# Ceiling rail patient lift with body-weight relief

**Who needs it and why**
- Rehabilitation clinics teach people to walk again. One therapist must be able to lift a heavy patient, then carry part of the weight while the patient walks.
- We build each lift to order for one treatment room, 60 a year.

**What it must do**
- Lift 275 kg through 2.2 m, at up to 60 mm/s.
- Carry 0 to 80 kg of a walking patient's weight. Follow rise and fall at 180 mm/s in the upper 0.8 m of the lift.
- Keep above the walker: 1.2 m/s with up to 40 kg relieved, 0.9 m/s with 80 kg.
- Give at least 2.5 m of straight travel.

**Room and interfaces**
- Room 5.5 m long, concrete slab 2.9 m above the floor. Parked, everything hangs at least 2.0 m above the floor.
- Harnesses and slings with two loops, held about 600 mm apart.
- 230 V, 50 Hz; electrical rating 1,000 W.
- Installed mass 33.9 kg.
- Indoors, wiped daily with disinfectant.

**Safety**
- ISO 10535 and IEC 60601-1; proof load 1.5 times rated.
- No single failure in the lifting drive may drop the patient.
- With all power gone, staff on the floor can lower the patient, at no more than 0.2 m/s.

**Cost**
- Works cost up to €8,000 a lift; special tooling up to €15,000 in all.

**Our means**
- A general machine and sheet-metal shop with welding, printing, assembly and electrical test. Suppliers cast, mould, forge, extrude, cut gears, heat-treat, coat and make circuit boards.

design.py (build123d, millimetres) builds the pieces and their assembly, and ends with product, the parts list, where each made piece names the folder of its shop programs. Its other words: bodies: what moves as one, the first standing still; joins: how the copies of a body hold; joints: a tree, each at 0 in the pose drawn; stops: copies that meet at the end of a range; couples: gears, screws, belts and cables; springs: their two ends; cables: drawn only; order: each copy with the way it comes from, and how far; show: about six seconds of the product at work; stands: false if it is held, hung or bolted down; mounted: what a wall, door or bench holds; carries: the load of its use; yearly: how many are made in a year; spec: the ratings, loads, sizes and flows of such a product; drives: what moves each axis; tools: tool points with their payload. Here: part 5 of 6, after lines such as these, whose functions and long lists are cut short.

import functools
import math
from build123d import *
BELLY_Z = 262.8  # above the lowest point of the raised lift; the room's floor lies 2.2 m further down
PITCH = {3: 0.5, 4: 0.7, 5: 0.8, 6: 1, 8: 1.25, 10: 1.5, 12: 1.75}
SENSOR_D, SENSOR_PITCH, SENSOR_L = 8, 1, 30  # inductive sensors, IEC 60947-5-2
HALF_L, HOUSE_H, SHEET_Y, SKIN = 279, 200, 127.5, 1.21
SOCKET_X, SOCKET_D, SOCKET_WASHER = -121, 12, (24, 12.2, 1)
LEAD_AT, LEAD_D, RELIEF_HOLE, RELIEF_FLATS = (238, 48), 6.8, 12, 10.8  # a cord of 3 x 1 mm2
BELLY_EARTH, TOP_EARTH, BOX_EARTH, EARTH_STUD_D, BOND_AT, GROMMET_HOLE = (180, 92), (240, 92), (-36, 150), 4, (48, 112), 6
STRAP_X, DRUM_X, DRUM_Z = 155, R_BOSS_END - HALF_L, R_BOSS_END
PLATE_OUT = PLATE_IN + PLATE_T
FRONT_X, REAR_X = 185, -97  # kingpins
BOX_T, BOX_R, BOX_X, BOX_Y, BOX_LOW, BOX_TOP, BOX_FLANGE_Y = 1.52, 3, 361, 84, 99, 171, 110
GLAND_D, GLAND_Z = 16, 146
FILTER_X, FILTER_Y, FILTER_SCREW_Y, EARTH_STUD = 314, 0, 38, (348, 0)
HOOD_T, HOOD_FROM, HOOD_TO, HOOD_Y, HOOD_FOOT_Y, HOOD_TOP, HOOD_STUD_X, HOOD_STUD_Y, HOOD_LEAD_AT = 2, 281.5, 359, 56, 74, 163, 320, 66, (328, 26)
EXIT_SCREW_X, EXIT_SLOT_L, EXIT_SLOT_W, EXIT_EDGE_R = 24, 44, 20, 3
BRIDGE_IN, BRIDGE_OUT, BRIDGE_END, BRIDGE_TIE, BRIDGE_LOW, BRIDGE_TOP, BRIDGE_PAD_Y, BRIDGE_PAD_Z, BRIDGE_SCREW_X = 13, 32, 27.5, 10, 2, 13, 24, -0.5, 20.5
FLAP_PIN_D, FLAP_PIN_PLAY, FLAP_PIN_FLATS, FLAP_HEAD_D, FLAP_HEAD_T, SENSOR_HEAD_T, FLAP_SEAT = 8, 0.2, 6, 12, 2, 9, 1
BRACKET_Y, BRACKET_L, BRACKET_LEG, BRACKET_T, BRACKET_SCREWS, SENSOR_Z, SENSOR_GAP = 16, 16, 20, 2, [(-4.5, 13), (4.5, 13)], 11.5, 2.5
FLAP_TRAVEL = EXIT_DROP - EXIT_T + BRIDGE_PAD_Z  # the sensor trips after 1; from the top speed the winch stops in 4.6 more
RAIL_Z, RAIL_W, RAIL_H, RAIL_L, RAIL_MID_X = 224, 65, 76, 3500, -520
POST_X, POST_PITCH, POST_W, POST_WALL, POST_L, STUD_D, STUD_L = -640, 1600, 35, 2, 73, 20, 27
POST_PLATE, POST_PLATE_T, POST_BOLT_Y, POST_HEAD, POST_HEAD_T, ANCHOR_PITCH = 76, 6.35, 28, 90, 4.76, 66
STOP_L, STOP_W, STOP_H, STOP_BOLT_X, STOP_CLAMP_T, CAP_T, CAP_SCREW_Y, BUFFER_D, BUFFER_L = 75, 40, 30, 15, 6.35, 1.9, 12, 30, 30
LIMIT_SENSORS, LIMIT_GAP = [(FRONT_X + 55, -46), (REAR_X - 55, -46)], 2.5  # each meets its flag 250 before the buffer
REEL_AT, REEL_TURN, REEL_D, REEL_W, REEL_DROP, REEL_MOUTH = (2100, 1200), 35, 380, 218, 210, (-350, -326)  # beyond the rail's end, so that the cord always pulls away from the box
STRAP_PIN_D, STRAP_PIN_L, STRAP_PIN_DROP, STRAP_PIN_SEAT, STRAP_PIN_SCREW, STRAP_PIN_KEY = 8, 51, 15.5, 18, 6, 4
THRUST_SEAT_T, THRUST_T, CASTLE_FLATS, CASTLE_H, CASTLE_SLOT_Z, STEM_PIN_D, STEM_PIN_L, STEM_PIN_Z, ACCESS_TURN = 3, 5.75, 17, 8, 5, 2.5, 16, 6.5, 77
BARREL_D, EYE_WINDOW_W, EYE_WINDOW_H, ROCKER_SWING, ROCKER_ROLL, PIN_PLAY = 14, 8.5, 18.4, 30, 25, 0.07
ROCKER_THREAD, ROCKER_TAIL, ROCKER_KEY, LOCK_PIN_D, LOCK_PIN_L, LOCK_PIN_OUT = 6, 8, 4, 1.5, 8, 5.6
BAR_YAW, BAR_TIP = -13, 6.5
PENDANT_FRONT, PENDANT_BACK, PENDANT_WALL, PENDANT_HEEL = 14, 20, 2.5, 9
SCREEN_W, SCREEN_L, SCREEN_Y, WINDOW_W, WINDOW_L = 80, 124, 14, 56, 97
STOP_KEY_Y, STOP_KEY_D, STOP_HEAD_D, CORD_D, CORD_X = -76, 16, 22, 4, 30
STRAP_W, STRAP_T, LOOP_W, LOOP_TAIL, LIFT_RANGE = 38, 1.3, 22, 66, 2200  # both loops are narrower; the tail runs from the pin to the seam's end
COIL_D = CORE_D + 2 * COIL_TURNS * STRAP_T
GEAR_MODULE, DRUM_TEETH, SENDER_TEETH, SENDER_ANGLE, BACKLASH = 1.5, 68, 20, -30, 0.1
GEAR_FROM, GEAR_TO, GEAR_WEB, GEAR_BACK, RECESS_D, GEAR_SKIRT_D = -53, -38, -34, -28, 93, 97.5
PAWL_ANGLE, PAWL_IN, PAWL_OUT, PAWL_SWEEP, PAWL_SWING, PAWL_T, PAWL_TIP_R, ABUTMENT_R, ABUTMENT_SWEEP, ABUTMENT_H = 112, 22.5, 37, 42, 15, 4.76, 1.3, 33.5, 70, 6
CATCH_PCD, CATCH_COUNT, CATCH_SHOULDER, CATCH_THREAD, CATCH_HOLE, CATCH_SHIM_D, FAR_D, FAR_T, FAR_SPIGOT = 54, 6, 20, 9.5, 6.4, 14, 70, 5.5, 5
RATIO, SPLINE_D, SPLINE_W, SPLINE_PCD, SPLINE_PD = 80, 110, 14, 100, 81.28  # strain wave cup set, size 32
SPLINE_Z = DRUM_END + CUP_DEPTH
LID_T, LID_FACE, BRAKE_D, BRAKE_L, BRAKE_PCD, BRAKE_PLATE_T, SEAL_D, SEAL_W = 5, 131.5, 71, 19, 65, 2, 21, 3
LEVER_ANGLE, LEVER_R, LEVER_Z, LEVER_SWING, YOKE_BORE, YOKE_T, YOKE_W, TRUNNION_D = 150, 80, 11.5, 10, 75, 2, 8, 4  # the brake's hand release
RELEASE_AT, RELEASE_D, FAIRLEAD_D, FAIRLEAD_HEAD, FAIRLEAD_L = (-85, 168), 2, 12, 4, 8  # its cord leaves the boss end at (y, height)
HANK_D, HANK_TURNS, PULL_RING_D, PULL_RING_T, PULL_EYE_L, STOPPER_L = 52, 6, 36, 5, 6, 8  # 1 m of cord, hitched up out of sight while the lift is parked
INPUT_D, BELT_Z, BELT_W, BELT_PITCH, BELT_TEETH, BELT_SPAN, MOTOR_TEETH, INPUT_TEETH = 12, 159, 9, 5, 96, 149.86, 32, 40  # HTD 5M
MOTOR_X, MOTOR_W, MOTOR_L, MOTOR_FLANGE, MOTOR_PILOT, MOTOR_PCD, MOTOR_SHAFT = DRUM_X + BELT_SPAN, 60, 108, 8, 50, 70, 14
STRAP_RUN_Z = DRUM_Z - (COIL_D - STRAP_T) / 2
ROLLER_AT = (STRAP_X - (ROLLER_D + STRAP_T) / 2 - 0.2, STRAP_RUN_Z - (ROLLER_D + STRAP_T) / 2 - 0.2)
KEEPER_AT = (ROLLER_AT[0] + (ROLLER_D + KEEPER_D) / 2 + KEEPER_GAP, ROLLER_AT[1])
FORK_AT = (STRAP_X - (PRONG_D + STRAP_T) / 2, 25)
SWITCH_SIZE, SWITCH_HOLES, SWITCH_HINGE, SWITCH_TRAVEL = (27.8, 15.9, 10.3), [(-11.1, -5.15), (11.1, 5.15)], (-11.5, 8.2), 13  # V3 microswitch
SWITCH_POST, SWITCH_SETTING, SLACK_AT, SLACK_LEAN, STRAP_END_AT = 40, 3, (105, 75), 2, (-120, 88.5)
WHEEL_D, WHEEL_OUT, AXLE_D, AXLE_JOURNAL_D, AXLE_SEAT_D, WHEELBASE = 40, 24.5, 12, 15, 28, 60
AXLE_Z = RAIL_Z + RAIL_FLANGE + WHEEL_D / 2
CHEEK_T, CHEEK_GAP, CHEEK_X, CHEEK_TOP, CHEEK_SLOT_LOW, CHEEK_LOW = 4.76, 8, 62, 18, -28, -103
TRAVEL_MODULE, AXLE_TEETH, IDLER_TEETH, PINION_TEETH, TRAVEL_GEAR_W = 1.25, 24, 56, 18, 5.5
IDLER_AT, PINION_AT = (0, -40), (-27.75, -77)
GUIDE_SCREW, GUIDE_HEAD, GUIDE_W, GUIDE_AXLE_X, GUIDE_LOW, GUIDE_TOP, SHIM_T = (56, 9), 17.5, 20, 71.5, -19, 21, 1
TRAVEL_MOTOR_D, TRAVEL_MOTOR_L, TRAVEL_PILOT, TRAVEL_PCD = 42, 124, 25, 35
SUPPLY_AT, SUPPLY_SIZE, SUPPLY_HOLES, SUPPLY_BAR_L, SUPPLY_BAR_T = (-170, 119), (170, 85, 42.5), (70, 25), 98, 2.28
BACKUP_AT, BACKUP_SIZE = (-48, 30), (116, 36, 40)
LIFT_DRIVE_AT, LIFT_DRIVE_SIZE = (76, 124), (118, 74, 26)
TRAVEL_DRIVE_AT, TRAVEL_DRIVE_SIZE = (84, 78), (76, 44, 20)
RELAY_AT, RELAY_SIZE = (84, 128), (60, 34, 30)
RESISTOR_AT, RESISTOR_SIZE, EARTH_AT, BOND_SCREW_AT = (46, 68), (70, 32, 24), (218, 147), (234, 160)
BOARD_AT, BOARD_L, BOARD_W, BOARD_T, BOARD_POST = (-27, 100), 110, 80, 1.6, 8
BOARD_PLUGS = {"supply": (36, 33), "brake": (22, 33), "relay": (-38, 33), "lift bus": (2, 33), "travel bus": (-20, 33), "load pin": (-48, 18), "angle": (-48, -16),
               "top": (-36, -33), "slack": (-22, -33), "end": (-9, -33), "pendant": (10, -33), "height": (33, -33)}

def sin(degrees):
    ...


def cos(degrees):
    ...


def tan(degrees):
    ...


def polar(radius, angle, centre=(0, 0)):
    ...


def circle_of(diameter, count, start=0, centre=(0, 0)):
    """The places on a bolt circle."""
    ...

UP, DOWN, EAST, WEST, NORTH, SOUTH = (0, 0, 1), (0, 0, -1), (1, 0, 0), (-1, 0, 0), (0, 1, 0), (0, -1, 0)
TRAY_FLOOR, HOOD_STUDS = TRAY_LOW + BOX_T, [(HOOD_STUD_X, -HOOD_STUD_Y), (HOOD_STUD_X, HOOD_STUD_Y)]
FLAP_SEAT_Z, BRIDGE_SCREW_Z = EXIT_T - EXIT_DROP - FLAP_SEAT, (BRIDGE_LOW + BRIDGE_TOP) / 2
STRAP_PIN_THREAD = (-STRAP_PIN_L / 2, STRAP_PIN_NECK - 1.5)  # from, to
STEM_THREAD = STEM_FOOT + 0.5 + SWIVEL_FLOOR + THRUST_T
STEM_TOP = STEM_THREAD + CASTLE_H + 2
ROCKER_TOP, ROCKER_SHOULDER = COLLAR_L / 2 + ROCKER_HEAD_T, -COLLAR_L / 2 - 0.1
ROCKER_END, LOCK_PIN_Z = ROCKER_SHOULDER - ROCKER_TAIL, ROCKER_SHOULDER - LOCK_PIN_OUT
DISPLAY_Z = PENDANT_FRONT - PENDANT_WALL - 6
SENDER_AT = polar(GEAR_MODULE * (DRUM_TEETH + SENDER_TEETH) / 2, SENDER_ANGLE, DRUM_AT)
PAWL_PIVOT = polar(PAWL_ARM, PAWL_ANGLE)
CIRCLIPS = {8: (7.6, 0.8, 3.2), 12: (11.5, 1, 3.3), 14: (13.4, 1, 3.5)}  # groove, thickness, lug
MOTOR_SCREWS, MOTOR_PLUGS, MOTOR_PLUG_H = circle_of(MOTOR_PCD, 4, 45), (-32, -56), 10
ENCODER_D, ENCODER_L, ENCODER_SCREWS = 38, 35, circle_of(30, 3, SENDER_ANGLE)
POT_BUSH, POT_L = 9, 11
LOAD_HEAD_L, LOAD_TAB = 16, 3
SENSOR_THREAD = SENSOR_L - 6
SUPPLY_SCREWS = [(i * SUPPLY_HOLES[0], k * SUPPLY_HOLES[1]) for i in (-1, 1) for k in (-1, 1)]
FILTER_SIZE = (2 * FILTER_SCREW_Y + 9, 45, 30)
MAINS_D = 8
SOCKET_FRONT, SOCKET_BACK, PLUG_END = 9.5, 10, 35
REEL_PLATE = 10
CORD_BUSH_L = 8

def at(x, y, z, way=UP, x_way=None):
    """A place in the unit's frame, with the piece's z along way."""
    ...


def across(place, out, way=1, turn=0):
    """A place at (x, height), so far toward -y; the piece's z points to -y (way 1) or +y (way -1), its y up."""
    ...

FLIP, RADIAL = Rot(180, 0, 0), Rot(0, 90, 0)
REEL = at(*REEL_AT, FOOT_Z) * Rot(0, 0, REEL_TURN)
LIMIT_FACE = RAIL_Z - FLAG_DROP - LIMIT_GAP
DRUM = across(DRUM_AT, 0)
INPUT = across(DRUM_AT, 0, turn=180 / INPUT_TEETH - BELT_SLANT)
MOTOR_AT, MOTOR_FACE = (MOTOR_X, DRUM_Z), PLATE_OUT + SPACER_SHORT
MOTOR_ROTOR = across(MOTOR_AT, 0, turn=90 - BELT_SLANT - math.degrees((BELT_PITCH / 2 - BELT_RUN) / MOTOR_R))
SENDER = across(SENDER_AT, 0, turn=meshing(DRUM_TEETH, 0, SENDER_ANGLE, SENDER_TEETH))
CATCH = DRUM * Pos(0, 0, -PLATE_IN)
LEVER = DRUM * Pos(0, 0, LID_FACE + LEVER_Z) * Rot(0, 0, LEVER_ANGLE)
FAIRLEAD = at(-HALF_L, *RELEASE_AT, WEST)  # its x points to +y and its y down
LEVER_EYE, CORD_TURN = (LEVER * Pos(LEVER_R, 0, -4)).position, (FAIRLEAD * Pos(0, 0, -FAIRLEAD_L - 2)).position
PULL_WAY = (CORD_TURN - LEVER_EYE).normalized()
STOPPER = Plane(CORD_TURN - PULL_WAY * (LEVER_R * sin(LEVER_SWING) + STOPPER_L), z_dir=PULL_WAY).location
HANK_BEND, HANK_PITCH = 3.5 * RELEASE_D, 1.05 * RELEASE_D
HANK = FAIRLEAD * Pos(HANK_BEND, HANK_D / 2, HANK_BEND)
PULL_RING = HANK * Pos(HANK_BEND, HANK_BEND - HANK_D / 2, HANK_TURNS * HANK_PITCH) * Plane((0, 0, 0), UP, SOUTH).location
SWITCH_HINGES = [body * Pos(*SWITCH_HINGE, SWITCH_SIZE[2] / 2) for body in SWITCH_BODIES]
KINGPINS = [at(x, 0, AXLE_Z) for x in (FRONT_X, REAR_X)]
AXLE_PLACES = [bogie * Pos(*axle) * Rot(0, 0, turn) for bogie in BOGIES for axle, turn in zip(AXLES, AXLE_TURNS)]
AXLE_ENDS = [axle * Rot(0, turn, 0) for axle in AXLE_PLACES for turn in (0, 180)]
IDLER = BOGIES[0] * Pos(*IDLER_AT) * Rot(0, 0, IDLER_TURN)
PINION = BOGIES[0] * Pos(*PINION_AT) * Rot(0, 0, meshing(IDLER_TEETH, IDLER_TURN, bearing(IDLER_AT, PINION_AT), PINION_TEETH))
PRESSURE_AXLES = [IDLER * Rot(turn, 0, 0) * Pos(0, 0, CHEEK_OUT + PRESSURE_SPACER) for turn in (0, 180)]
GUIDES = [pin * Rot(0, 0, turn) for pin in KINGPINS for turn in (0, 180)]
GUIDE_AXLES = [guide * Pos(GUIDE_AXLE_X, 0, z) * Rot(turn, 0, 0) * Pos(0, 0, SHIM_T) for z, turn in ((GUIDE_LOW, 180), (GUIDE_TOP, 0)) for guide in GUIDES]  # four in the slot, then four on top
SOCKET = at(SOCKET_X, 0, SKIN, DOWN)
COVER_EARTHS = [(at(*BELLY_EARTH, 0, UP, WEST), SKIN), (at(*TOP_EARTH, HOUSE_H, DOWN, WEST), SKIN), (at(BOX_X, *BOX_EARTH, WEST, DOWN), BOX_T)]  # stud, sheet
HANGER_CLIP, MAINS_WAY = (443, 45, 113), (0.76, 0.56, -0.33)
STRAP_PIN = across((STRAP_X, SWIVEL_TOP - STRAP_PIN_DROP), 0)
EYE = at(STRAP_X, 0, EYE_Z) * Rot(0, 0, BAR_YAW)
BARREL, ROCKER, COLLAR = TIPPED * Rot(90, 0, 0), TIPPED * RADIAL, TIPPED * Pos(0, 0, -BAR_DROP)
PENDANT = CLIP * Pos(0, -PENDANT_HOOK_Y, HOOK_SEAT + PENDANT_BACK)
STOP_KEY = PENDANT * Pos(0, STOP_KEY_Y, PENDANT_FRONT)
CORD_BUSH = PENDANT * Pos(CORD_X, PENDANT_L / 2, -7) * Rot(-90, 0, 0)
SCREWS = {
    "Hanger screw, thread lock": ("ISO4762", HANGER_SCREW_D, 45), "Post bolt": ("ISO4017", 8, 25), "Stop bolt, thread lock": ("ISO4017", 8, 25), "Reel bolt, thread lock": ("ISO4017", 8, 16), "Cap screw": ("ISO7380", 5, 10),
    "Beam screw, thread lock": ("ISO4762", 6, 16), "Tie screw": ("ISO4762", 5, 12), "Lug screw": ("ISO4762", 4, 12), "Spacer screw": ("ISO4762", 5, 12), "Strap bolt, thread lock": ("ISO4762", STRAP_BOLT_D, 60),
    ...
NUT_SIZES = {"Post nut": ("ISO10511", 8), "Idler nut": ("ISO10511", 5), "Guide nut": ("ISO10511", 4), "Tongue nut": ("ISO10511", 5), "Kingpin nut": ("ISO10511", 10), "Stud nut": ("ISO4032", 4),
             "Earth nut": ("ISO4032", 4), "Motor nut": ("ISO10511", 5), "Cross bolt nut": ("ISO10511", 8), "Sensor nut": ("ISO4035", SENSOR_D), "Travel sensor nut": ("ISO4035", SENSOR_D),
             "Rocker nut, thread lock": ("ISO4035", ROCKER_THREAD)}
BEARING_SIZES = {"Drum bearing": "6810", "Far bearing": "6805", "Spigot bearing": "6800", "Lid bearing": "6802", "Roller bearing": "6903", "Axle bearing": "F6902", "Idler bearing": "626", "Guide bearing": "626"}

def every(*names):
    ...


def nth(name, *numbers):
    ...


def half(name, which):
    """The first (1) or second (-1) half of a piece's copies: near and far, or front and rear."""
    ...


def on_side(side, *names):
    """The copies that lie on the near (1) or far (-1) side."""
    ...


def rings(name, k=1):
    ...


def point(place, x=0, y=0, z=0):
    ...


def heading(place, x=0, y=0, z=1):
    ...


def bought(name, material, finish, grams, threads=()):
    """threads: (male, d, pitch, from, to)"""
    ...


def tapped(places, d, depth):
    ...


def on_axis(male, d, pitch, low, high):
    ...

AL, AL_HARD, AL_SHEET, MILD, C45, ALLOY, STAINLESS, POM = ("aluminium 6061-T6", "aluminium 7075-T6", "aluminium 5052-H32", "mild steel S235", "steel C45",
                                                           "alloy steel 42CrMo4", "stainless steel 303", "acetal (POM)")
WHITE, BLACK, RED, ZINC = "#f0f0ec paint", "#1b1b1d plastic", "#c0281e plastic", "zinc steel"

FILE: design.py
MADE = {
    (AL, "aluminium"): ["Near plate", "Far plate", "Cross beam", "Cover lug", "Short spacer", "Middle spacer", "Long spacer", "Supply spacer", "Reducer housing", "Reducer lid", "Bearing housing", "Motor plate",
                        "Strap roller", "Roller sleeve", "Supply bar", "End stop", "Bogie guide"],
    (AL, "#55524a aluminium"): ["Clutch hub"],
    (AL_HARD, "aluminium"): ["Drum", "Drive cheek", "Plain cheek", "Stop bridge"],
    (AL_HARD, "#1b1b1d aluminium"): ["Swivel body", "Hook"],
    (AL_SHEET, WHITE): ["Belly cover", "Top cover", "End box", "Box tray", "End cap"],
    ("aluminium 6063-T6", WHITE): ["Rail", "Limit flag"],
    ("aluminium 6063-T6", "aluminium"): ["Sensor bracket"],
    (AL, WHITE): ["Hanger plate", "Stop clamp"],
    (AL_HARD, WHITE): ["Hanger stud"],
    (MILD, WHITE): ["Post foot", "Post tube", "Post head"],
    (MILD, ZINC): ["Slot nut"],
    ("phosphor bronze", "bronze"): ["Rocker barrel"],
    (C45, "blackened steel"): ["Overspeed pawl", "Clamp ring", "Plain axle", "Idler gear"],
    (ALLOY, "blackened steel"): ["Input shaft", "Drive axle", "Travel pinion", "Kingpin", "Strap pin", "Ratchet ring", "Swivel eye"],
    (ALLOY, "nickel"): ["Spreader tube", "Collar", "Rocker pin"],
    ("rubber EPDM", "black rubber"): ["Front apron", "Rear apron"],
    (STAINLESS, "stainless steel"): ["Keeper axle", "Flap pin", "Sensor pin"],
    ("stainless steel 304", "stainless steel"): ["Pawl spring", "Fork spring", "Flap spring"],
    (POM, "#ece9df plastic"): ["Drive wheel", "Rail wheel", "Top roller", "Height pinion", "Keeper roller"],
    (POM, BLACK): ["Exit plate"],
    ("ABS V0", "#f0f0ec plastic"): ["Side cover", "Far side cover"],
    ("ABS V0", "#2b55b5 plastic"): ["Mains hood"],
    ("acrylic", "#f0f0ec plastic"): ["Boss disc"],
    ("PA12", BLACK): ["Pendant front", "Pendant back", "Pendant hook", "Angle fork", "Tube plug"],
    ("FR4", "green plastic"): ["Control board"],
}
pieces = {name: {"folder": name.lower().replace(" ", "_"), "material": material, "finish": finish} for (material, finish), names in MADE.items() for name in names}
pieces["Tie rod"] = pieces["Middle spacer"]
pieces["Swivel eye"]["threads"] = [{"male": True, "d": 10, "pitch": PITCH[10], "from": (0, 0, STEM_THREAD - 2), "to": (0, 0, STEM_TOP)}]
pieces["Strap pin"]["threads"] = [{"male": True, "d": STRAP_PIN_SCREW, "pitch": PITCH[STRAP_PIN_SCREW], "from": (0, 0, STRAP_PIN_THREAD[0]), "to": (0, 0, STRAP_PIN_THREAD[1])}]
pieces["Rocker pin"]["threads"] = [{"male": True, "d": ROCKER_THREAD, "pitch": PITCH[ROCKER_THREAD], "from": (0, 0, ROCKER_END), "to": (0, 0, ROCKER_SHOULDER - 1.5)}]
pieces |= {name: {"bought": f"{standard} {'' if standard == 'TAPPING' else 'M'}{d}x{length}"} for name, (standard, d, length) in SCREWS.items()}
pieces |= {name: {"bought": f"{standard} M{d}" + f"x{SENSOR_PITCH}" * ((standard, d) == ("ISO4035", SENSOR_D))} for name, (standard, d) in NUT_SIZES.items()}
pieces |= {f"{name} {ring}": {"bought": f"BEARING {size}"} for name, size in BEARING_SIZES.items() for ring in ("inner", "outer")}
pieces |= {name: {"bought": size} for name, size in {
    "Post washer": "ISO7089 M8", "Tension washer": "ISO7089 M5", "Kingpin washer": "ISO7089 M10", "Beam dowel": "ISO2338 5x12",
    "Rocker washer": "ISO7089 M6", "Wall nut": "CLINCH M4", "Tray nut": "CLINCH M4", "Tray stud": "STUD M4x10", "Earth stud": "STUD M4x10",
    "Cable gland": "GLAND M16"}.items()}
pieces["Cable gland"]["finish"] = BLACK
pieces["Access screw, thread lock"]["finish"] = "blackened steel"
pieces["Earth stud"]["finish"] = pieces["Tray stud"]["finish"] = WHITE  # the flush heads are coated with their sheets; threads and seats are masked

REDUCER = "strain wave reducer, cup component set 32, 80 to 1, 118 N m"
BRAKE = "slim spring-applied brake 3.2 N m, 24 V 8 W, with its own steel friction plate, a hexagon hub and a self-returning hand release lever, bore 12, 71 x 19"
SERVO = "servo motor 48 V 500 W, 1.6 N m, 4.8 N m peak, 6000 rpm at most, frame 60, with encoder and thermistor"
GEARMOTOR = "brushless planetary gear motor 42 mm, 48 V 85 W, 810 rpm, 1 N m, 3 N m peak, with encoder and spring-applied brake 3 N m at the output"
ENCODER = "multi-turn absolute encoder 38 mm, 24 V, RS-485, 6 mm shaft"
POT = "servo potentiometer 16 mm, 10k linear, D shaft 33, M7"
SWITCH = "limit microswitch V3 with roller lever 25 mm, light action 0.25 N, gold contacts, 1 CO"
STOP = "emergency stop button, latching mushroom 22 mm, twist release, 16 mm hole, 2 NC, 24 V 3 A"
INDUCTIVE = "inductive limit sensor M8 x 1, 30 long, 24 V, PNP, normally closed, 4 mm on any metal (factor 1)"
PRESSURE = "tyred ball bearing roller 6 x 30 x 8, polyurethane rubber 70 Shore A"
THRUST = "axial needle bearing AXK 1024 with washers AS and LS, 10 x 24, 25 kN static"
THIN, FLANGED = "thin section bearing 6810-2RS, 50 x 65 x 7, radial, 6.1 kN", "flanged ball bearing F6902-2RS, 15 x 28 x 7, 4.3 kN"
WEBBING, TRIM = "polyester webbing strap 38 x 1.3, 20 kN, with sewn loops", "rubber edge channel 11 x 4.7, glued to a loop"
pieces |= {
    "Circular spline": bought(REDUCER, "cast iron", "grey steel", 445),
    "Flexspline": bought(REDUCER, "alloy steel", "bright steel", 178),
    "Wave generator": bought(REDUCER, "bearing steel", "bright steel", 267),
    "Brake magnet": bought(BRAKE, "steel", ZINC, 325),
    "Brake hub": bought(BRAKE, "steel", "grey steel", 26),
    "Brake rotor": bought(BRAKE, "steel", "grey steel", 29),
    "Brake lever": bought(BRAKE, "steel", ZINC, 26),
    "Fairlead": bought("screw-in cord fairlead M12 x 1, bell-mouthed, bore 5, polished", "brass", "nickel", 9, on_axis(True, FAIRLEAD_D, 1, 0, -FAIRLEAD_L)),
    "Fairlead nut": bought("panel nut M12 x 1", "brass", "brass", 1, on_axis(False, FAIRLEAD_D, 1, 0, 2)),
    "Cord stopper": bought("crimp stop sleeve 8 x 8 for a 2 mm cord", "aluminium", "aluminium", 1),
    "Pull ring": bought("pull cord ring 36 x 5, red, with 1.1 m of braided HMPE cord 2 mm, 3 kN", "PA6", RED, 5),
    "Friction lining": bought("torque limiter friction lining 76 x 62.3 x 1.5, moulded, asbestos-free, friction 0.38 dry on steel", "phenolic laminate", "#4a4038 plastic", 4),
    "Disc spring stack": bought("disc spring stack of five nested pairs, DIN 2093 A 12.5 x 6.2 x 0.7, 8.5 mm free, 914 N at 7.75", "spring steel", "blackened steel", 5.1),
    "Catch shim": bought("hardened shim washer 6.2 x 14 x 1.5, from a set in steps of 0.05", "steel", "bright steel", 1.4),
    "Catch screw, thread lock": bought("shoulder screw 6 x 20, M5, ISO 7379, 12.9", "alloy steel 12.9", "blackened steel", 8.2, on_axis(True, 5, PITCH[5], 0, -CATCH_THREAD)),
    "Lift motor": bought(SERVO, "steel", "black paint", 1250),
    "Lift motor rotor": bought(SERVO, "steel", "bright steel", 130),
    "Travel motor": bought(GEARMOTOR, "steel", "black paint", 880, tapped(circle_of(TRAVEL_PCD, 4, 45), 3, -8)),
    "Travel motor shaft": bought(GEARMOTOR, "steel", "bright steel", 18),
    "Height encoder": bought(ENCODER, "aluminium", "aluminium", 80, tapped(ENCODER_SCREWS, 3, -6)),
    "Height encoder shaft": bought(ENCODER, "stainless steel", "bright steel", 9),
    "Angle potentiometer": bought(POT, "brass", "nickel", 12, on_axis(True, 7, 0.75, 1, POT_BUSH)),
    "Angle potentiometer shaft": bought(POT, "stainless steel", "bright steel", 7),
    "Potentiometer nut": bought("panel nut M7 x 0.75", "brass", "nickel", 0.8, on_axis(False, 7, 0.75, 0, 2.5)),
    "Load pin": bought("load pin 17 x 120, 10 kN, strain gauge bridge 350 ohm, weight sensor", "stainless steel", "stainless steel", 230),
    "Strap switch": bought(SWITCH, "PBT", BLACK, 6.1),
    "Switch lever": bought(SWITCH, "stainless steel 304", "stainless steel", 0.8),
    **{name: bought(INDUCTIVE, "stainless steel", BLACK, 9, on_axis(True, SENSOR_D, SENSOR_PITCH, 0, SENSOR_THREAD)) for name in ("Top sensor", "Travel sensor")},
    "Input pulley": bought("timing pulley HTD 5M, 40 teeth, 9 mm belt, bore 12, keyway", "aluminium 6061", "aluminium", 115, [(False, 4, 0.7, (INPUT_D / 2, 0, 4), (12, 0, 4))]),
    "Motor pulley": bought("timing pulley HTD 5M, 32 teeth, 9 mm belt, bore 14, keyway", "aluminium 6061", "aluminium", 75, [(False, 4, 0.7, (MOTOR_SHAFT / 2, 0, 4), (13, 0, 4))]),
    "Belt": bought("timing belt HTD 5M, 9 wide, endless, 480 long, 96 teeth", "rubber", "black rubber", 15) | {"flexible": True},
    "Drum bearing inner": bought(THIN, "bearing steel", "ground steel", 21),
    "Drum bearing outer": bought(THIN, "bearing steel", "ground steel", 30),
    "Axle bearing inner": bought(FLANGED, "bearing steel", "ground steel", 6),
    "Axle bearing outer": bought(FLANGED, "bearing steel", "ground steel", 12.5),
    "Thrust bearing seat": bought(THRUST, "bearing steel", "ground steel", 6),
    "Thrust bearing washer": bought(THRUST, "bearing steel", "ground steel", 7.6),
    "Pressure roller inner": bought(PRESSURE, "bearing steel", "ground steel", 2.4),
    "Pressure roller outer": bought(PRESSURE, "rubber", "black rubber", 10),
    "Pressure spacer": bought("spacer ring 6.1 x 10 x 3", "steel", ZINC, 1.2),
    "Stem nut, thread lock": bought("thin castle nut M10, DIN 937", "steel", ZINC, 9, on_axis(False, 10, PITCH[10], 0, CASTLE_H)),
    "Stem pin": bought("slotted spring pin ISO 8752 2.5 x 16, heavy duty, 4.38 kN", "spring steel", "oiled spring steel", 0.37) | {"flexible": True},
    "Flexspline dowel": bought("slotted spring pin ISO 8752 5 x 16, heavy duty, 17.5 kN", "spring steel", "oiled spring steel", 1.5),
    "Lid shim": bought("bearing shim ring 20 x 23.8 x 0.5, steel, from a set in steps of 0.025", "steel", "bright steel", 0.5),
    "Far shim": bought("bearing shim ring 31 x 36.8 x 0.5, steel, from a set in steps of 0.025", "steel", "bright steel", 1.2),
    "Shaft seal": bought("rotary shaft seal 15 x 21 x 3, type G, nbr", "rubber", "black rubber", 1.3),
    "Rocker lock pin": bought("slotted spring pin ISO 8752 1.5 x 8, heavy duty, 1.58 kN", "spring steel", "oiled spring steel", 0.066) | {"flexible": True},
    "Kingpin bush": bought("flanged plain bush 12 x 14 x 20, flange 20", "bronze", "bronze", 8),
    "Pawl screw, thread lock": bought("shoulder screw 6 x 5, M5, 12.9", "alloy steel 12.9", "blackened steel", 4.6, on_axis(True, 5, PITCH[5], 0, -8)),
    "Idler screw": bought("shoulder screw 6 x 35, M5, ISO 7379, 12.9", "alloy steel 12.9", "blackened steel", 11.5, on_axis(True, 5, PITCH[5], 0, -9.5)),
    "Anchor pin": bought("grooved pin with neck 2 x 12, DIN 1469", "steel", "bright steel", 0.3),
    "Pawl pin": bought("grooved pin with neck 2 x 8, DIN 1469", "steel", "bright steel", 0.2),
    **{name: bought("shim ring 6 x 12 x 1, steel, DIN 988", "steel", "bright steel", 0.7) for name in ("Idler shim", "Guide shim")},
    **{name: bought(f"round-ended key {w} x {w} x {length}, DIN 6885", C45, "bright steel", grams)
       for name, w, length, grams in (("Wave key", 5, 16, 2.9), ("Brake key", 4, 8, 0.9), ("Pulley key", 4, 16, 1.9), ("Wheel key", 4, 8, 0.9))},
    **{name: bought(f"shaft circlip DIN 471 {d} x {CIRCLIPS[d][1]}", "spring steel", "blackened steel", grams) | {"flexible": True}
       for name, d, grams in (("Wave circlip", 14, 0.6), ("Wheel circlip", 12, 0.5), ("Keeper circlip", 8, 0.25))},
    **{name: bought(f"brass standoff M3 x {length}, tapped through", "brass", "nickel", 0.16 * length, on_axis(False, 3, PITCH[3], 0, length))
       for name, length in (("Switch standoff", SWITCH_POST), ("Board standoff", BOARD_POST))},
    "Strap coil": bought(WEBBING, "webbing", "black fabric", 110) | {"flexible": True},
    "Strap loop": bought(WEBBING, "webbing", "black fabric", 5),
    "Power supply": bought("enclosed medical power supply 230 V to 48 V 1000 W, 21 A, 170 x 85 x 42.5, with fan", "aluminium", "aluminium", 850, tapped(SUPPLY_SCREWS, 4, 5)),
    "Backup battery": bought("backup supply unit 48 V to 24 V 2 A, with lithium-ion battery 24 V 20 Wh, its charger, protection, thermistor, fuse and diode output, in an aluminium case", "aluminium", "black paint", 260),
    "Lift drive": bought("servo drive 20 to 60 V, 25 A, 65 A peak, input limited to 12 A, RS-485, with limit input, brake output, force loop on an analogue input at 4 kHz, braking chopper and dynamic brake by a normally closed relay", "aluminium", "black paint", 210),
    "Travel drive": bought("brushless motor drive 20 to 60 V, 3 A, 8 A peak, input limited to 4 A, RS-485, with two limit inputs and brake output", "aluminium", "black paint", 70),
    "Braking resistor": bought("braking resistor 2.7 ohm 100 W, aluminium case, with thermal cut-out", "aluminium", "#b89a3c aluminium", 85),
    "Stop relay": bought("safety relay 2 NO 30 A, 60 V, coil 24 V, on a base with fuses 20 A and 5 A", "PBT", BLACK, 70),
    "Mains filter": bought("medical mains filter 230 V 6 A, with two fuses T 6.3 A", "PBT", "#2b55b5 plastic", 95),
    "Earth terminal": bought("crimp ring terminal M4, 0.5-1.5 mm2", "copper", "tin", 0.7),
    "Gland nut": bought("gland lock nut M16 x 1.5", "PA6", BLACK, 1.2, on_axis(False, GLAND_D, 1.5, 0, 5)),
    **{name: bought("strain relief bushing, hole 12 x 10.8, round cord 6.8", "PA6", BLACK, 1.39) for name in ("Lead relief", "Hood relief")},
    "Bond grommet": bought("rubber grommet for a 6 mm hole, 6 x 4, 1.5 mm panel", "rubber", "black rubber", 0.23) | {"flexible": True},
    "Hole plug": bought("hole plug 30 mm, flat head 35, panel 0.8 to 3.2", "PA6", "#f0f0ec plastic", 2.9),
    "Wheel tyre": bought("round-section drive ring 34 x 2.5, polyurethane rubber 90 Shore A", "rubber", "black rubber", 0.7),
    "Pendant socket": bought("GX aviation connector, 12 mm panel socket, 6 pins, 125 V, 3 A", "brass", "brass", 6.3, on_axis(True, SOCKET_D, 1, 0, SOCKET_FRONT)),
    "Socket washer": bought("nylon washer 12.2 x 24 x 1", "PA6", "#f0f0ec plastic", 0.38),
    "Socket nut": bought("panel nut M12 x 1", "brass", "brass", 1, on_axis(False, SOCKET_D, 1, 0, 2)),
    "Pendant plug": bought("GX aviation plug GX12-6, 6 contacts, 125 V, 3 A", "brass", "#b9a777 brass", 12.7, on_axis(False, SOCKET_D, 1, 4.5, SOCKET_FRONT)),
    "Cable hanger": bought("cable hanger clip 8 mm, with eye", "stainless steel", "stainless steel", 5),
    "Cable reel": bought("self-winding cable reel 3 x 1.5 mm2, 230 V, pull 12 N, with slip ring and plug, 540 x 400 x 218", "PP", "#dcdcd8 plastic", 6000, tapped([(0, -POST_BOLT_Y), (0, POST_BOLT_Y)], 8, -REEL_PLATE)),
    "Buffer": bought("rubber buffer 30 x 30 M8, one stud 10 mm", "rubber", "black rubber", 38, on_axis(True, 8, PITCH[8], 0, -10)),
    "Edge trim": bought(TRIM, "rubber EPDM", "black rubber", 65),
    "Far edge trim": bought(TRIM, "rubber EPDM", "black rubber", 65),
    "Seam trim": bought("rubber H profile 11 x 4.7, cut to length", "rubber EPDM", "black rubber", 11),
    "Spreader pad": bought("closed-skin foam grip tube 27 x 33, cut to length and punched", "foam", "#18181a rubber", 25),
    "Display": bought("touch display module 4.3 inch with controller, 24 V 2 W, RS-485", "glass", "#0d0f12 plastic", 120),
    "Stop switch": bought(STOP, "brass", BLACK, 14, on_axis(True, STOP_KEY_D, 1, 0, -14)),
    "Stop button": bought(STOP, "PC", BLACK, 2.5),
    "Stop switch nut": bought("panel nut M16 x 1", "brass", "nickel", 2.6, on_axis(False, STOP_KEY_D, 1, 0, 3)),
    "Cord bush": bought("strain relief bushing with bend guard, hole 8, round cord 4", "rubber", "black rubber", 1),
}

AXLE_BODIES, WHEELS = ["front axle", "second axle", "third axle", "rear axle"], every("Drive wheel", "Rail wheel")
bodies = {
    "rail": every("Rail"),
    "drum": every("Drum", "Strap coil", "Strap bolt, thread lock", "Drum bearing inner", "Far bearing inner", "Spigot bearing outer", "Pawl screw, thread lock", "Pawl spring", "Flexspline", "Flexspline dowel",
                  "Clamp ring", "Flexspline screw, thread lock") + nth("Anchor pin", 1),
    "pawl": every("Overspeed pawl", "Pawl pin"),
    "ratchet ring": every("Ratchet ring"),
    "brake lever": every("Brake lever"),
    "input shaft": every("Input shaft", "Wave generator", "Wave key", "Brake key", "Pulley key", "Wave circlip", "Spigot bearing inner", "Lid bearing inner", "Brake hub", "Brake rotor", "Input pulley") + nth("Pulley set screw, thread lock", 1),
    "lift rotor": every("Lift motor rotor", "Motor pulley") + nth("Pulley set screw, thread lock", 2),
    "height pinion": every("Height pinion", "Height encoder shaft", "Pinion set screw"),
    "strap roller": every("Strap roller", "Roller bearing outer"),
    "keeper roller": every("Keeper roller"),
    "angle fork": every("Angle fork", "Angle potentiometer shaft"),
    "exit flap": every("Exit plate", "Exit screw, thread lock", "Flap pin", "Sensor pin"),
    "slack lever": nth("Switch lever", 1),
    "end lever": nth("Switch lever", 2),
    **{body: [axle] + [copy for copies in (WHEELS, *map(every, ("Wheel tyre", "Axle bearing inner", "Wheel key", "Wheel circlip"))) for copy in copies[2 * k:2 * k + 2]]
       for k, (body, axle) in enumerate(zip(AXLE_BODIES, every("Drive axle", "Plain axle")))},
    "idler": every("Idler gear", "Idler bearing outer"),
    "travel rotor": every("Travel motor shaft", "Travel pinion"),
    **{f"pressure roller {k}": nth("Pressure roller outer", k) for k in (1, 2)},
    **{f"slot roller {k}": nth("Guide bearing outer", k) for k in (1, 2, 3, 4)},
    **{f"top roller {k}": nth("Top roller", k) + nth("Guide bearing outer", k + 4) for k in (1, 2, 3, 4)},
    "swivel": every("Swivel body", "Strap pin", "Strap loop", "Thrust bearing seat", "Access screw, thread lock"),
    "eye": every("Swivel eye", "Stem nut, thread lock", "Stem pin", "Thrust bearing washer"),
    "barrel": every("Rocker barrel"),
    "spreader": every("Rocker pin", "Rocker washer", "Rocker nut, thread lock", "Rocker lock pin", "Spreader tube", "Collar", "Spreader pad", "Hook", "Tube plug", "Pendant front", "Pendant back", "Pendant hook",
                      "Pendant screw", "Pendant hook screw", "Display", "Display screw", "Stop switch", "Stop switch nut", "Cord bush", "Collar screw, thread lock", "Hook screw, thread lock"),
    "stop button": every("Stop button"),
}
bodies["rail"] += every("Slot nut", "Hanger stud", "Hanger plate", "Hanger screw, thread lock", "Post foot", "Post tube", "Post head", "Post bolt", "Post washer", "Post nut", "End stop", "Buffer", "Stop clamp", "Stop bolt, thread lock",
                        "Cross bolt", "Cross bolt nut", "Limit flag", "Flag screw, thread lock", "End cap", "Cap screw", "Cable reel", "Reel bolt, thread lock")
bodies["unit"] = [copy for copy in every(*pieces) if not any(copy in copies for copies in bodies.values())]


def joined(how, *pairs):
    """Copies of two pieces in turn; the fewer ones are shared out among the more."""
    lists = [sorted((every(a) if isinstance(a, str) else a, every(b) if isinstance(b, str) else b), key=len) for a, b in pairs]
    return [[copy, few[k * len(few) // len(many)], how] for few, many in lists for k, copy in enumerate(many)]


joins = [
    *joined("weld", ("Post tube", "Post foot"), ("Post tube", "Post head")),
    *joined("press", ("Beam dowel", every("Cross beam") * 2), ("Kingpin bush", "Cross beam"), ("Anchor pin", every("Drum", "Near plate")), ("Pawl pin", "Overspeed pawl"), ("Drum bearing inner", "Drum"), ("Far bearing inner", "Drum"),
            ("Flexspline dowel", "Drum"), ("Shaft seal", "Reducer lid"), ("Stem pin", "Swivel eye"), (half("Guide bearing outer", -1), "Top roller"),
            ("Spigot bearing outer", "Drum"), ("Lid bearing inner", "Input shaft"), ("Roller bearing outer", "Strap roller"), ("Idler bearing outer", "Idler gear"),
            ("Axle bearing outer", every("Drive cheek") * 2 + every("Plain cheek") * 2),
            ("Earth stud", every("Belly cover", "Top cover", "End box")), ("Rocker lock pin", "Rocker pin"), ("Wall nut", every("Belly cover", "Top cover")), ("Tray nut", "End box"), ("Tray stud", "Box tray")),
    # The strap pin is screwed tight, the stem nut is pinned and the travel pinion keyed; all three are bonded as well
    *joined("glue", ("Boss disc", "Hole plug"), ("Strap pin", "Swivel body"), ("Spreader pad", "Spreader tube"), ("Angle fork", "Angle potentiometer shaft"),
            ("Travel pinion", "Travel motor shaft"), ("Stem nut, thread lock", "Swivel eye"), ("Front apron", "Top cover"), ("Rear apron", "Top cover")),
    *joined("glue", ("Friction lining", every("Far plate", "Clutch hub"))),  # with heat-cured epoxy, so that only the ratchet ring's web slides on them
    *joined("snap", ("Hole plug", every("Side cover", "Far side cover")), ("Lead relief", "Top cover"), ("Hood relief", "Mains hood"), ("Bond grommet", "Belly cover")),
    *joined("linked", ("Strap loop", "Strap pin"), ("Strap coil", "Drum")),  # the coil's inner loop hangs on the drum's strap bolt
    *joined("clamp", ("Pendant hook", nth("Spreader pad", 2))),
]

DRUM_RATIO = math.pi * (COIL_D - STRAP_T) / 360  # mm of strap a degree with the drum full; the coil shrinks, so the range really takes 11.5 turns
WHEEL_RATIO = math.pi * WHEEL_D / 360  # mm of rail a degree
BUFFER_REACH = RAIL_L / 2 - STOP_L - BUFFER_L - CHEEK_X - GUIDE_HEAD
TRAVEL_RANGE = [RAIL_MID_X - BUFFER_REACH - REAR_X, RAIL_MID_X + BUFFER_REACH - FRONT_X]
FORK_SWING, STOP_STROKE = 22, 2


def hinge(name, on, place, **more):
    return {"name": name, "type": "hinge", "on": on, "moves": name, "at": point(place), "axis": heading(place), **more}

joints = [
    {"name": "travel", "type": "slide", "on": "rail", "moves": "unit", "at": point(KINGPINS[0]), "axis": EAST, "range": TRAVEL_RANGE},
    hinge("drum", "unit", DRUM, range=[0, LIFT_RANGE / DRUM_RATIO]),
    {"name": "lift", "type": "cord", "on": "unit", "moves": "swivel", "at": point(at(STRAP_X, 0, ROLLER_AT[1])), "axis": DOWN, "range": [0, LIFT_RANGE]},
    hinge("swivel", "swivel", EYE, moves="eye", range=[-360, 360], holds_by="hand"),  # it turns freely and without end, with the patient
    hinge("rocker", "eye", BARREL, moves="barrel", range=[-ROCKER_SWING - BAR_TIP, ROCKER_SWING - BAR_TIP], holds_by="load", after={"drum": 180}),
    hinge("bar roll", "barrel", ROCKER, moves="spreader", range=[-ROCKER_ROLL, ROCKER_ROLL], holds_by="load"),
    hinge("pawl", "drum", DRUM * Pos(*PAWL_PIVOT, GEAR_WEB) * FLIP, range=[0, PAWL_SWING]),
    hinge("ratchet ring", "unit", CATCH, holds_by=["Friction lining-2", "Ratchet ring-1"]),
    hinge("brake lever", "unit", LEVER * Rot(-90, 0, 0), range=[0, LEVER_SWING], holds_by="hand"),
    hinge("input shaft", "unit", INPUT * Pos(0, 0, SPLINE_Z)),
    hinge("lift rotor", "unit", MOTOR_ROTOR * Pos(0, 0, MOTOR_FACE)),
    hinge("height pinion", "unit", SENDER * Pos(0, 0, -PLATE_OUT)),
    hinge("strap roller", "unit", across(ROLLER_AT, 0) * FLIP),
    hinge("keeper roller", "unit", across(KEEPER_AT, 0)),
    hinge("angle fork", "unit", across(FORK_AT, PLATE_OUT), range=[-FORK_SWING, FORK_SWING], holds_by="load", after={"drum": 180}),
    {"name": "exit flap", "type": "slide", "on": "unit", "moves": "exit flap", "at": point(at(STRAP_X, 0, BRIDGE_SCREW_Z)), "axis": UP, "range": [0, FLAP_TRAVEL]},
    hinge("slack lever", "unit", SWITCH_HINGES[0], range=[-SLACK_LEAN, SWITCH_TRAVEL - SLACK_LEAN], holds_by="load"),
    hinge("end lever", "unit", SWITCH_HINGES[1], range=[-SWITCH_TRAVEL, 0], holds_by="load"),
    *[hinge(body, "unit", place) for body, place in zip(AXLE_BODIES, AXLE_PLACES)],
    hinge("idler", "unit", IDLER),
    hinge("travel rotor", "unit", PINION),
    *[hinge(f"pressure roller {k}", "unit", axle) for k, axle in enumerate(PRESSURE_AXLES, 1)],
    *[hinge(f"{row} roller {k}", "unit", axle) for row, axles in (("slot", GUIDE_AXLES[:4]), ("top", GUIDE_AXLES[4:])) for k, axle in enumerate(axles, 1)],
    {"name": "stop button", "type": "slide", "on": "spreader", "moves": "stop button", "at": point(STOP_KEY), "axis": heading(STOP_KEY, z=-1), "range": [0, STOP_STROKE], "holds_by": "hand"},  # it latches inside its switch
]
couples = [
    {"follows": "lift", "drive": "drum", "ratio": DRUM_RATIO, "drum": "Drum-1"},
    {"follows": "input shaft", "drive": "drum", "ratio": -RATIO, "between": ["Wave generator-1", "Flexspline-1"], "unit": True},
    {"follows": "lift rotor", "drive": "input shaft", "between": ["Motor pulley-1", "Input pulley-1"], "belt": "Belt-1"},
    {"follows": "height pinion", "drive": "drum", "ratio": -DRUM_TEETH / SENDER_TEETH, "between": ["Height pinion-1", "Drum-1"]},
    *[{"follows": AXLE_BODIES[k], "drive": "travel", "ratio": -1 / WHEEL_RATIO, "between": [WHEELS[2 * k], "Rail-1"], "friction": True} for k in (0, 2, 3)],
    {"follows": "idler", "drive": "front axle", "ratio": -AXLE_TEETH / IDLER_TEETH, "between": ["Idler gear-1", "Drive axle-1"]},
    {"follows": "second axle", "drive": "idler", "ratio": -IDLER_TEETH / AXLE_TEETH, "between": ["Drive axle-2", "Idler gear-1"]},
    {"follows": "travel rotor", "drive": "idler", "ratio": -IDLER_TEETH / PINION_TEETH, "between": ["Travel pinion-1", "Idler gear-1"]},
]


def cable(d, finish, corners, bodies=("unit", "unit")):
    """Through the corners, each bent at a little over three diameters; the last half belongs to the second body."""
    corners = [Vector(c) for c in corners]
    legs = [b - a for a, b in zip(corners, corners[1:])]
    stations = [(corners[0], legs[0])]
    for k, (before, after) in enumerate(zip(legs, legs[1:])):
        reach = min(3.5 * d * tan(before.get_angle(after) / 2), before.length * (0.49 if k else 0.98), after.length * (0.49 if k < len(legs) - 2 else 0.98))
        stations += [(corners[k + 1] - before.normalized() * reach, before), (corners[k + 1] + after.normalized() * reach, after)]
    stations.append((corners[-1], legs[-1]))
    return {"d": d, "finish": finish, "through": [[bodies[2 * k >= len(stations)], list(p), list(way.normalized())] for k, (p, way) in enumerate(stations)]}


def lead(d, finish, *corners):
    return cable(d, finish, [(x, y, BELLY_Z + z) for x, y, z in corners])


def from_plug(name, out):
    """A lead's first two corners: on its plug on the board, and so far from the middle plane."""
    x, z = BOARD_AT[0] - BOARD_PLUGS[name][0], BOARD_AT[1] + BOARD_PLUGS[name][1]
    return (x, PLATE_OUT + BOARD_POST + BOARD_T, z), (x, out, z)


def strap_thread(y):
    r = STRAP_X - ROLLER_AT[0]
    arc = [["unit", point(at(x, y, z)), (sin(a), 0, -cos(a))] for a in (90, 45, 0) for x, z in [polar(r, a, ROLLER_AT)]]
    return {"d": STRAP_T, "finish": "black fabric", "through": [["unit", point(at(DRUM_X, y, STRAP_RUN_Z)), EAST], *arc, ["swivel", point(STRAP_PIN, 0, LOOP_TAIL, -y), DOWN]]}


CORD_COIL_D, CORD_TURNS, CORD_OPEN_TURNS, CORD_OPEN = 15, 56, 17, 0.5  # its own weight opens the upper turns, over half of its length


def pendant_cord():
    """The pendant is only parked on the bar: in use it is in the therapist's hand, and doesn't go down with the patient."""
    with BuildLine() as line:
        Spline(*[at(*p).position for p in ((SOCKET_X, 0, -62), (-120, 10, -200), (-50, 43, -292), (18, 57, -249))], tangents=(DOWN, (0.7, 0.1, 0.7)))
    spine, count, along, coil = line.edge(), 4 * CORD_TURNS, 0, []
    for k in range(count + 1):
        pitch = CORD_OPEN / CORD_OPEN_TURNS if k < 4 * CORD_OPEN_TURNS else (1 - CORD_OPEN) / (CORD_TURNS - CORD_OPEN_TURNS)
        ring = Plane(spine @ along, x_dir=(spine % along).cross(Vector(NORTH)), z_dir=spine % along).location * Rot(0, 0, 90 * k)
        coil.append(["unit" if 2 * k < count else "spreader", point(ring, CORD_COIL_D / 2), heading(ring, 0, 1, pitch * spine.length / (math.pi * CORD_COIL_D))])
        along = min(along + pitch / 4, 1)
    tail = [["spreader", point(CORD_BUSH, 30, 0, 12), heading(CORD_BUSH, -0.4, 0, 1)], ["spreader", point(CORD_BUSH, 13, 0, CORD_BUSH_L + 12), heading(CORD_BUSH, -1, 0, 0)],
            *[["spreader", point(CORD_BUSH, z=z), heading(CORD_BUSH, z=-1)] for z in (CORD_BUSH_L - 2, -PENDANT_WALL - 6)]]
    return {"d": CORD_D, "finish": "black rubber", "through": [["unit", point(SOCKET, z=PLUG_END), DOWN], *coil, *tail, ["spreader", point(PENDANT, 18, SCREEN_Y + 35, DISPLAY_Z - 5), heading(PENDANT, 0, -1, 0)]]}


def release_cord():
    """From the brake's lever through the fairlead. Before a patient is lifted its hank is let down, and the ring hangs 1.6 m above the floor; the hitch is left out."""
    inside = [["brake lever", point(LEVER, LEVER_R), heading(LEVER, z=-1)], ["unit", point(STOPPER, z=-STOPPER_L / 2), heading(STOPPER)], ["unit", point(STOPPER, z=STOPPER_L / 2), heading(STOPPER)],
              ["unit", list(CORD_TURN - PULL_WAY * HANK_BEND), heading(STOPPER)], ["unit", point(FAIRLEAD, z=-FAIRLEAD_L / 2), WEST], ["unit", point(FAIRLEAD), WEST]]
    hank = [["unit", point(turn, 0, -HANK_D / 2), heading(turn, 1, 0, 0)] for k in range(4 * HANK_TURNS + 1) for turn in [HANK * Pos(0, 0, k * HANK_PITCH / 4) * Rot(0, 0, 90 * k)]]
    return {"d": RELEASE_D, "finish": RED, "through": [*inside, *hank, *[["unit", point(PULL_RING, z=z), DOWN] for z in (0, -PULL_EYE_L)]]}


RELAY_Y, TRAVEL_Y, LIFT_Y = PLATE_OUT + RELAY_SIZE[2], PLATE_OUT + TRAVEL_DRIVE_SIZE[2], -PLATE_OUT - LIFT_DRIVE_SIZE[2]
BACKUP_Y, RESISTOR_Y, MOTOR_TOP = PLATE_OUT + BACKUP_SIZE[2], -PLATE_OUT - RESISTOR_SIZE[2], DRUM_Z + MOTOR_W / 2 + MOTOR_PLUG_H
TERMINAL_X, TERMINAL_Y, LIMIT_END = SUPPLY_AT[0] + SUPPLY_SIZE[0] / 2, 120, LIMIT_FACE - SENSOR_L
SENSOR_END = (STRAP_X + EXIT_SCREW_X, FLAP_HEAD_D / 2 + SENSOR_GAP + SENSOR_L, BRIDGE_TOP + SENSOR_Z)
FILTER_TOP, TRAY_TAG_X, TRAY_TAG_Z, BOND_TAG = TRAY_FLOOR + FILTER_SIZE[2], EARTH_STUD[0], TRAY_FLOOR + 3, polar(16, -45, BOND_SCREW_AT)
CORE_LEAD_D = 4.5  # one core of 4 mm2
POWER, SIGNAL, EARTH = "#3a3a3e rubber", "#8a8c90 plastic", "#8fb52a plastic"
mains = [[["unit", point(at(FILTER_X + 6, 0, FILTER_TOP)), (0.5, 0, 0.8)], ["unit", point(at(BOX_X - 10, 0, GLAND_Z)), EAST], ["unit", point(at(BOX_X + 25, 0, GLAND_Z)), EAST],
          ["unit", point(at(*HANGER_CLIP)), MAINS_WAY]],
         [["unit", point(at(*HANGER_CLIP)), MAINS_WAY], ["rail", point(REEL, REEL_MOUTH[0], 0, REEL_MOUTH[1]), heading(REEL, 1, 0, 0)]]]

# 230 V, 5 A: reel - gland - fused filter - cord of 3 x 1 mm2 - supply. The mains' earth core lands on the tray's stud. From there leads go to the box's stud, to the filter (and in the cord on to the supply),
#   and, 1.5 mm2 through a grommet, to a screw of its own in the chassis; a second chassis screw takes the leads of the supply's case, the belly and the top cover.
# 48 V, 21 A, from the supply: to the backup unit, 0.5 A, and to the stop relay. Behind the relay and its fuses:
#   lift drive, 12 A at most from the rail (25 A, 65 A peak in the phases) - lift motor (three cores, encoder lead) and braking resistor;
#   travel drive, 4 A at most (8 A peak in the phases) - travel motor (power lead, lead for encoder and brake) and both travel sensors, which give it its datum and slow it to a creep 250 before the buffers.
# 24 V, 2 A, from the backup unit: to the control board and, through it, the drives' logic, so that no dip on the 48 V rail resets them. Without mains its battery
#   also feeds the relay through a diode, and the pendant lowers the patient.
# Whenever the lift drive is off, stopped, faulted or without supply, its normally closed relay puts the motor's phases through diodes on the braking resistor.
#   So with no power at all the red cord opens the brake, and the motor holds the rated load's descent under 150 mm/s.
# Control board, 24 V 1 A and 5 V: outputs to the brake (0.33 A) and the relay's coil. Their feed runs through one contact of the pendant's stop button and their return through the other,
#   and both are watched; either cuts the drives and closes the brake. The brake's coil has two transistors in series, one switched by the controller and one by the lift drive's brake output.
#   Brake and relay are read back, and before each move each transistor is tried alone. RS-485 to both drives, the height encoder and the pendant's display; inputs from the load pin, the strap angle
#   potentiometer, and the slack and end-of-strap switches. The top sensor, normally closed, goes both to the controller and straight on to the lift drive's limit input; the last 100 of a lift run at 60 mm/s.
# The load pin feeds the scale's converter and a bridge amplifier, whose signal goes in a screened pair of the lift bus to the drive's analogue input: the drive itself holds the relief force, up to 25 Hz.
# Inside the housing the leads are tied to spacers and plates; the ties are left out
cables = [
    *[strap_thread(STRAP_T * k) for k in range(-14, 15)],
    *[{"d": MAINS_D, "finish": "black rubber", "through": part} for part in mains],
    cable(MAINS_D, "black rubber", [point(REEL, 0, REEL_W / 2 + y, z) for y, z in ((0, -REEL_DROP), (35, -REEL_DROP), (35, POST_L))], ("rail", "rail")),  # from the mains above the ceiling
    pendant_cord(),
    release_cord(),
    cable(3, SIGNAL, [point(PENDANT, *p) for p in ((0, STOP_KEY_Y + 6.5, -6), (0, -45, -6), (0, -21, DISPLAY_Z - 5))], ("spreader", "spreader")),
    lead(LEAD_D, "#d8d8d2 rubber", (*HOOD_LEAD_AT, FILTER_TOP), (*HOOD_LEAD_AT, 200), (300, 46, 222), (*LEAD_AT, 231), (*LEAD_AT, 100), (232, 124, 100), (160, 127, 138), (100, 128, 147),
         (-40, TERMINAL_Y, 147), (TERMINAL_X, TERMINAL_Y, 147)),
    lead(2.5, EARTH, (BOX_X - 12, -2, GLAND_Z), (344, -22, 138), (TRAY_TAG_X, -28, 120), (TRAY_TAG_X, -28, TRAY_TAG_Z), (TRAY_TAG_X, -16, TRAY_TAG_Z)),
    lead(2.5, EARTH, (TRAY_TAG_X, 16, TRAY_TAG_Z), (TRAY_TAG_X, 28, TRAY_TAG_Z), (345, 20, 142), (326, 12, 142), (326, 12, FILTER_TOP)),
    lead(3, EARTH, (TRAY_TAG_X, 16, TRAY_TAG_Z), (TRAY_TAG_X, BOND_AT[0], TRAY_TAG_Z), (320, *BOND_AT), (262, *BOND_AT), (258, 62, 136), (BOND_TAG[0], 62, BOND_TAG[1])),
    lead(2.5, EARTH, (EARTH_AT[0], 62, EARTH_AT[1] - 16), (EARTH_AT[0], 62, 114), (180, 128, 124), (100, 130, 130), (-40, TERMINAL_Y, 130), (TERMINAL_X, TERMINAL_Y, 130)),
    lead(2.5, EARTH, (BELLY_EARTH[0] - 16, BELLY_EARTH[1], 3.5), (150, 108, 3.5), (170, 116, 40), (226, 100, 100), (EARTH_AT[0] + 2, 64, 112), (EARTH_AT[0] + 2, 62, EARTH_AT[1] - 16)),
    lead(2.5, EARTH, (TOP_EARTH[0] - 16, TOP_EARTH[1], HOUSE_H - 3.5), (208, 108, HOUSE_H - 3.5), (240, 108, 150), (236, 76, 112), (EARTH_AT[0], 66, 112), (EARTH_AT[0], 64, EARTH_AT[1] - 16)),
    lead(2.5, EARTH, (BOX_X - 4, BOX_EARTH[0], BOX_EARTH[1] - 16), (BOX_X - 4, BOX_EARTH[0], 120), (TRAY_TAG_X, -38, TRAY_TAG_Z), (TRAY_TAG_X, -16, TRAY_TAG_Z)),
    *[lead(CORE_LEAD_D, POWER, (TERMINAL_X, TERMINAL_Y, z), (68, TERMINAL_Y, z + 12), (68, RELAY_Y, z + 12)) for z in (104, 112)],
    lead(3, POWER, (TERMINAL_X, TERMINAL_Y, 91), (-68, TERMINAL_Y, 91), (-68, TERMINAL_Y, 30), (-68, BACKUP_Y, 30)),
    lead(3, POWER, *from_plug("supply", 112), (-56, 112, 30), (-56, BACKUP_Y, 30)),
    lead(4, POWER, (-20, BACKUP_Y, 30), (-20, 128, 30), (78, 128, 118), (78, RELAY_Y, 118)),
    lead(4, POWER, (98, RELAY_Y, 118), (98, 105, 118), (98, 105, 88), (98, TRAVEL_Y, 88)),
    *[lead(CORE_LEAD_D, POWER, (x, RELAY_Y, 136), (x, 112, 136), (x, 112, 178), (x, -112, 178), (x, -112, 140), (x, LIFT_Y, 140)) for x in (94, 100)],
    *[lead(CORE_LEAD_D, POWER, (46 + k, LIFT_Y, 134), (46 + k, -112 - k, 134), (14, -106 - k, 160), (MOTOR_X, -MOTOR_FACE - MOTOR_PLUGS[0] - k, 160), (MOTOR_X, -MOTOR_FACE - MOTOR_PLUGS[0] - k, MOTOR_TOP))
      for k in (-5, 0, 5)],
    lead(4, SIGNAL, (40, LIFT_Y, 152), (40, -100, 152), (14, -88, 152), (MOTOR_X + 16, -MOTOR_FACE - MOTOR_PLUGS[1], 156), (MOTOR_X, -MOTOR_FACE - MOTOR_PLUGS[1], 156), (MOTOR_X, -MOTOR_FACE - MOTOR_PLUGS[1], MOTOR_TOP)),
    *[lead(2.5, POWER, (x, LIFT_Y, 130), (x, -98, 130), (x, -98, RESISTOR_AT[1]), (x, RESISTOR_Y, RESISTOR_AT[1])) for x in (62, 67)],
    *[lead(d, finish, (108, TRAVEL_Y, z), (108, y, z), (FRONT_X + PINION_AT[0], y, 100), (FRONT_X + PINION_AT[0], y, AXLE_Z + PINION_AT[1] - TRAVEL_MOTOR_D / 2))
      for d, finish, y, z in ((5, POWER, 100, 70), (4, SIGNAL, 110, 62))],
    lead(3, SIGNAL, (*LIMIT_SENSORS[0], LIMIT_END), (*LIMIT_SENSORS[0], 140), (247, 30, 96), (230, 92, 84), (110, 92, 84), (110, TRAVEL_Y, 84)),
    lead(3, SIGNAL, (*LIMIT_SENSORS[1], LIMIT_END), (*LIMIT_SENSORS[1], 168), (-150, 90, 160), (-110, 99, 153), (56, 106, 153), (56, 106, 84), (56, TRAVEL_Y, 84)),
    lead(3, SIGNAL, *from_plug("relay", 102), (70, 102, 138), (70, RELAY_Y, 138)),
    lead(3, SIGNAL, *from_plug("travel bus", 94), (62, 94, 92), (62, TRAVEL_Y, 92)),
    lead(5, SIGNAL, *from_plug("lift bus", 90), (-12, 84, 172), (0, -100, 172), (78, -100, 170), (78, -100, 150), (78, LIFT_Y, 150)),
    lead(3, SIGNAL, *from_plug("brake", 90), (-74, 84, 160), (-74, -112, 158), (-140, -141, 139), (DRUM_X + BRAKE_D / 2 * cos(45), -141, DRUM_Z + BRAKE_D / 2 * sin(45))),
    lead(3, SIGNAL, *from_plug("load pin", 94), (60, 94, 50), (ROLLER_AT[0], 94, ROLLER_AT[1]), (ROLLER_AT[0], PLATE_OUT + LOAD_HEAD_L, ROLLER_AT[1])),
    lead(3, SIGNAL, *from_plug("angle", 87), (158, 87, 88), (158, -86, 88), (FORK_AT[0], -86, FORK_AT[1]), (FORK_AT[0], -PLATE_OUT - POT_L, FORK_AT[1])),
    lead(3, SIGNAL, *from_plug("top", 92), (60, 100, 56), (150, 100, 60), (202, 85, 72), (202, 46, 68), (SENSOR_END[0], SENSOR_END[1] + 11, 50), (SENSOR_END[0], SENSOR_END[1] + 11, SENSOR_END[2]), SENSOR_END),
    lead(3, SIGNAL, *from_plug("slack", 88), (50, 86, 50), (90, 80, 32), (90, 35, 32), (SLACK_AT[0], 30, 90), (SLACK_AT[0], 14, 106), (SLACK_AT[0], -10, 106), (SLACK_AT[0], -10, SLACK_AT[1] + 15.5)),
    lead(3, SIGNAL, *from_plug("end", 92), (40, 92, 54), (76, 80, 32), (76, 40, 32), (-60, 35, 50), (STRAP_END_AT[0], 28, 100), (STRAP_END_AT[0], 14, 119), (STRAP_END_AT[0], -10, 119),
         (STRAP_END_AT[0], -10, STRAP_END_AT[1] + 15.5)),
    lead(4, SIGNAL, *from_plug("pendant", 98), (36, 98, 56), (64, 80, 29), (64, 28, 29), (-76, 25, 32), (SOCKET_X, 0, 32), (SOCKET_X, 0, SKIN + SOCKET_BACK)),
    lead(4, SIGNAL, *from_plug("height", 96), (-84, 100, 55), (-106, 116, 55), (SENDER_AT[0], 116, SENDER_AT[1]), (SENDER_AT[0], PLATE_OUT + ENCODER_L, SENDER_AT[1])),
]


def put(copies, way=None, travel=30, **more):
    return {"put": every(copies) if isinstance(copies, str) else copies, **({"from": way, "travel": travel} if way else {}), **more}


def built(name, steps, way=None, travel=30, **more):
    """A group that is put together aside, then fitted."""
    return [{"group": name, "steps": steps}, put(["@" + name], way, travel, **more)]


def side_steps(side):
    """What is screwed to a chassis plate first."""
    out, back = (0, -side, 0), (0, side, 0)
    return [put(half("Cover lug", side), out), put(half("Lug screw", side), back), put(on_side(side, "Short spacer", "Supply spacer", "Middle spacer", "Long spacer"), out), put(half("Spacer screw", side), back)]


def earth_steps(k):
    """The stud, tag and nut of the belly (1), the top cover (2) or the end box (3)."""
    stud = COVER_EARTHS[k - 1][0]
    return [put(nth("Earth stud", k), heading(stud, z=-1), 12), put(nth("Earth terminal", k + 2), heading(stud), 12), put(nth("Earth nut", k), heading(stud), 12)]


def guide_steps(k):
    """A guide with both its rollers slides in between the cheeks once the top cover is on."""
    roller = built(f"top roller {k}", [put(nth("Top roller", k)), put(rings("Guide bearing", k + 4), DOWN)], UP, 20)
    steps = [put(nth("Bogie guide", k)), put(nth("Guide shim", k), DOWN), put(rings("Guide bearing", k), DOWN), put(nth("Guide bearing screw, thread lock", k), DOWN),
             put(nth("Guide shim", k + 4), UP), *roller, put(nth("Guide bearing screw, thread lock", k + 4), UP)]
    return built(f"guide {k}", steps, heading(GUIDES[k - 1], 1, 0, 0), 30)


pressure_steps = [*[step for k, way in ((1, SOUTH), (2, NORTH)) for step in (put(nth("Pressure spacer", k), way), put(rings("Pressure roller", k), way))], put("Idler screw", SOUTH, 50), put("Idler nut", NORTH)]


def bogie_steps(k, train):
    """The front (1) or rear (2) bogie, from its far cheek on."""
    cheek, axle, which = ("Drive cheek", "Drive axle", 1) if k == 1 else ("Plain cheek", "Plain axle", -1)
    near, far = [4 * k - 3, 4 * k - 1], [4 * k - 2, 4 * k]
    wheels = [step for ends, way in ((near, SOUTH), (far, NORTH)) for step in (*[put(nth("Wheel key", n), heading(AXLE_ENDS[n - 1], 0, 1, 0), 8) for n in ends],
                                                                               put([WHEELS[n - 1] for n in ends], way), put(nth("Wheel circlip", *ends), way, 10))]
    return [put(nth(cheek, 2)), *[put(rings("Axle bearing", n), NORTH) for n in far], *train, put(axle, SOUTH, 50), put(half("Tongue screw", which), NORTH), put(nth("Kingpin", k), SOUTH),
            put(nth(cheek, 1), SOUTH), *[put(rings("Axle bearing", n), SOUTH) for n in near], put(half("Tongue nut", which), SOUTH), *(pressure_steps if train else []), *wheels,
            *([put(nth("Wheel tyre", *near), SOUTH, 15), put(nth("Wheel tyre", *far), NORTH, 15)] if train else [])]


drum_steps = [put("Drum"), put(rings("Drum bearing"), SOUTH), put(rings("Spigot bearing"), SOUTH), put("Strap coil", in_place="wound"), put("Strap bolt, thread lock", NORTH, 100),
              put(nth("Anchor pin", 1), NORTH), *built("pawl", [put("Overspeed pawl"), put("Pawl pin", NORTH)], NORTH, 30), put("Pawl screw, thread lock", NORTH), put("Pawl spring", NORTH), put(rings("Far bearing"), NORTH)]
catch_steps = [put(nth("Friction lining", 1), SOUTH), put("Ratchet ring", SOUTH), *built("clutch hub", [put("Clutch hub"), put(nth("Friction lining", 2), NORTH)], SOUTH, 30),
               put("Catch shim", NORTH), put("Disc spring stack", NORTH), put("Catch screw, thread lock", NORTH, 40)]
far_steps = [put("Far plate"), put("Bearing housing", NORTH), put("Far shim", SOUTH), *catch_steps, *side_steps(-1), put("Board standoff", NORTH), put(half("Standoff screw", -1), SOUTH),
             put(every("Height encoder", "Height encoder shaft"), NORTH), put("Encoder screw", SOUTH), put("Height pinion", SOUTH), put("Pinion set screw", heading(SENDER, 1, 0, 0), 10)]
input_steps = [put("Input shaft"), put("Wave key", heading(INPUT, 0, 1, 0), 8), put("Wave generator", NORTH, 50), put("Wave circlip", NORTH), put(rings("Lid bearing"), SOUTH, 60)]
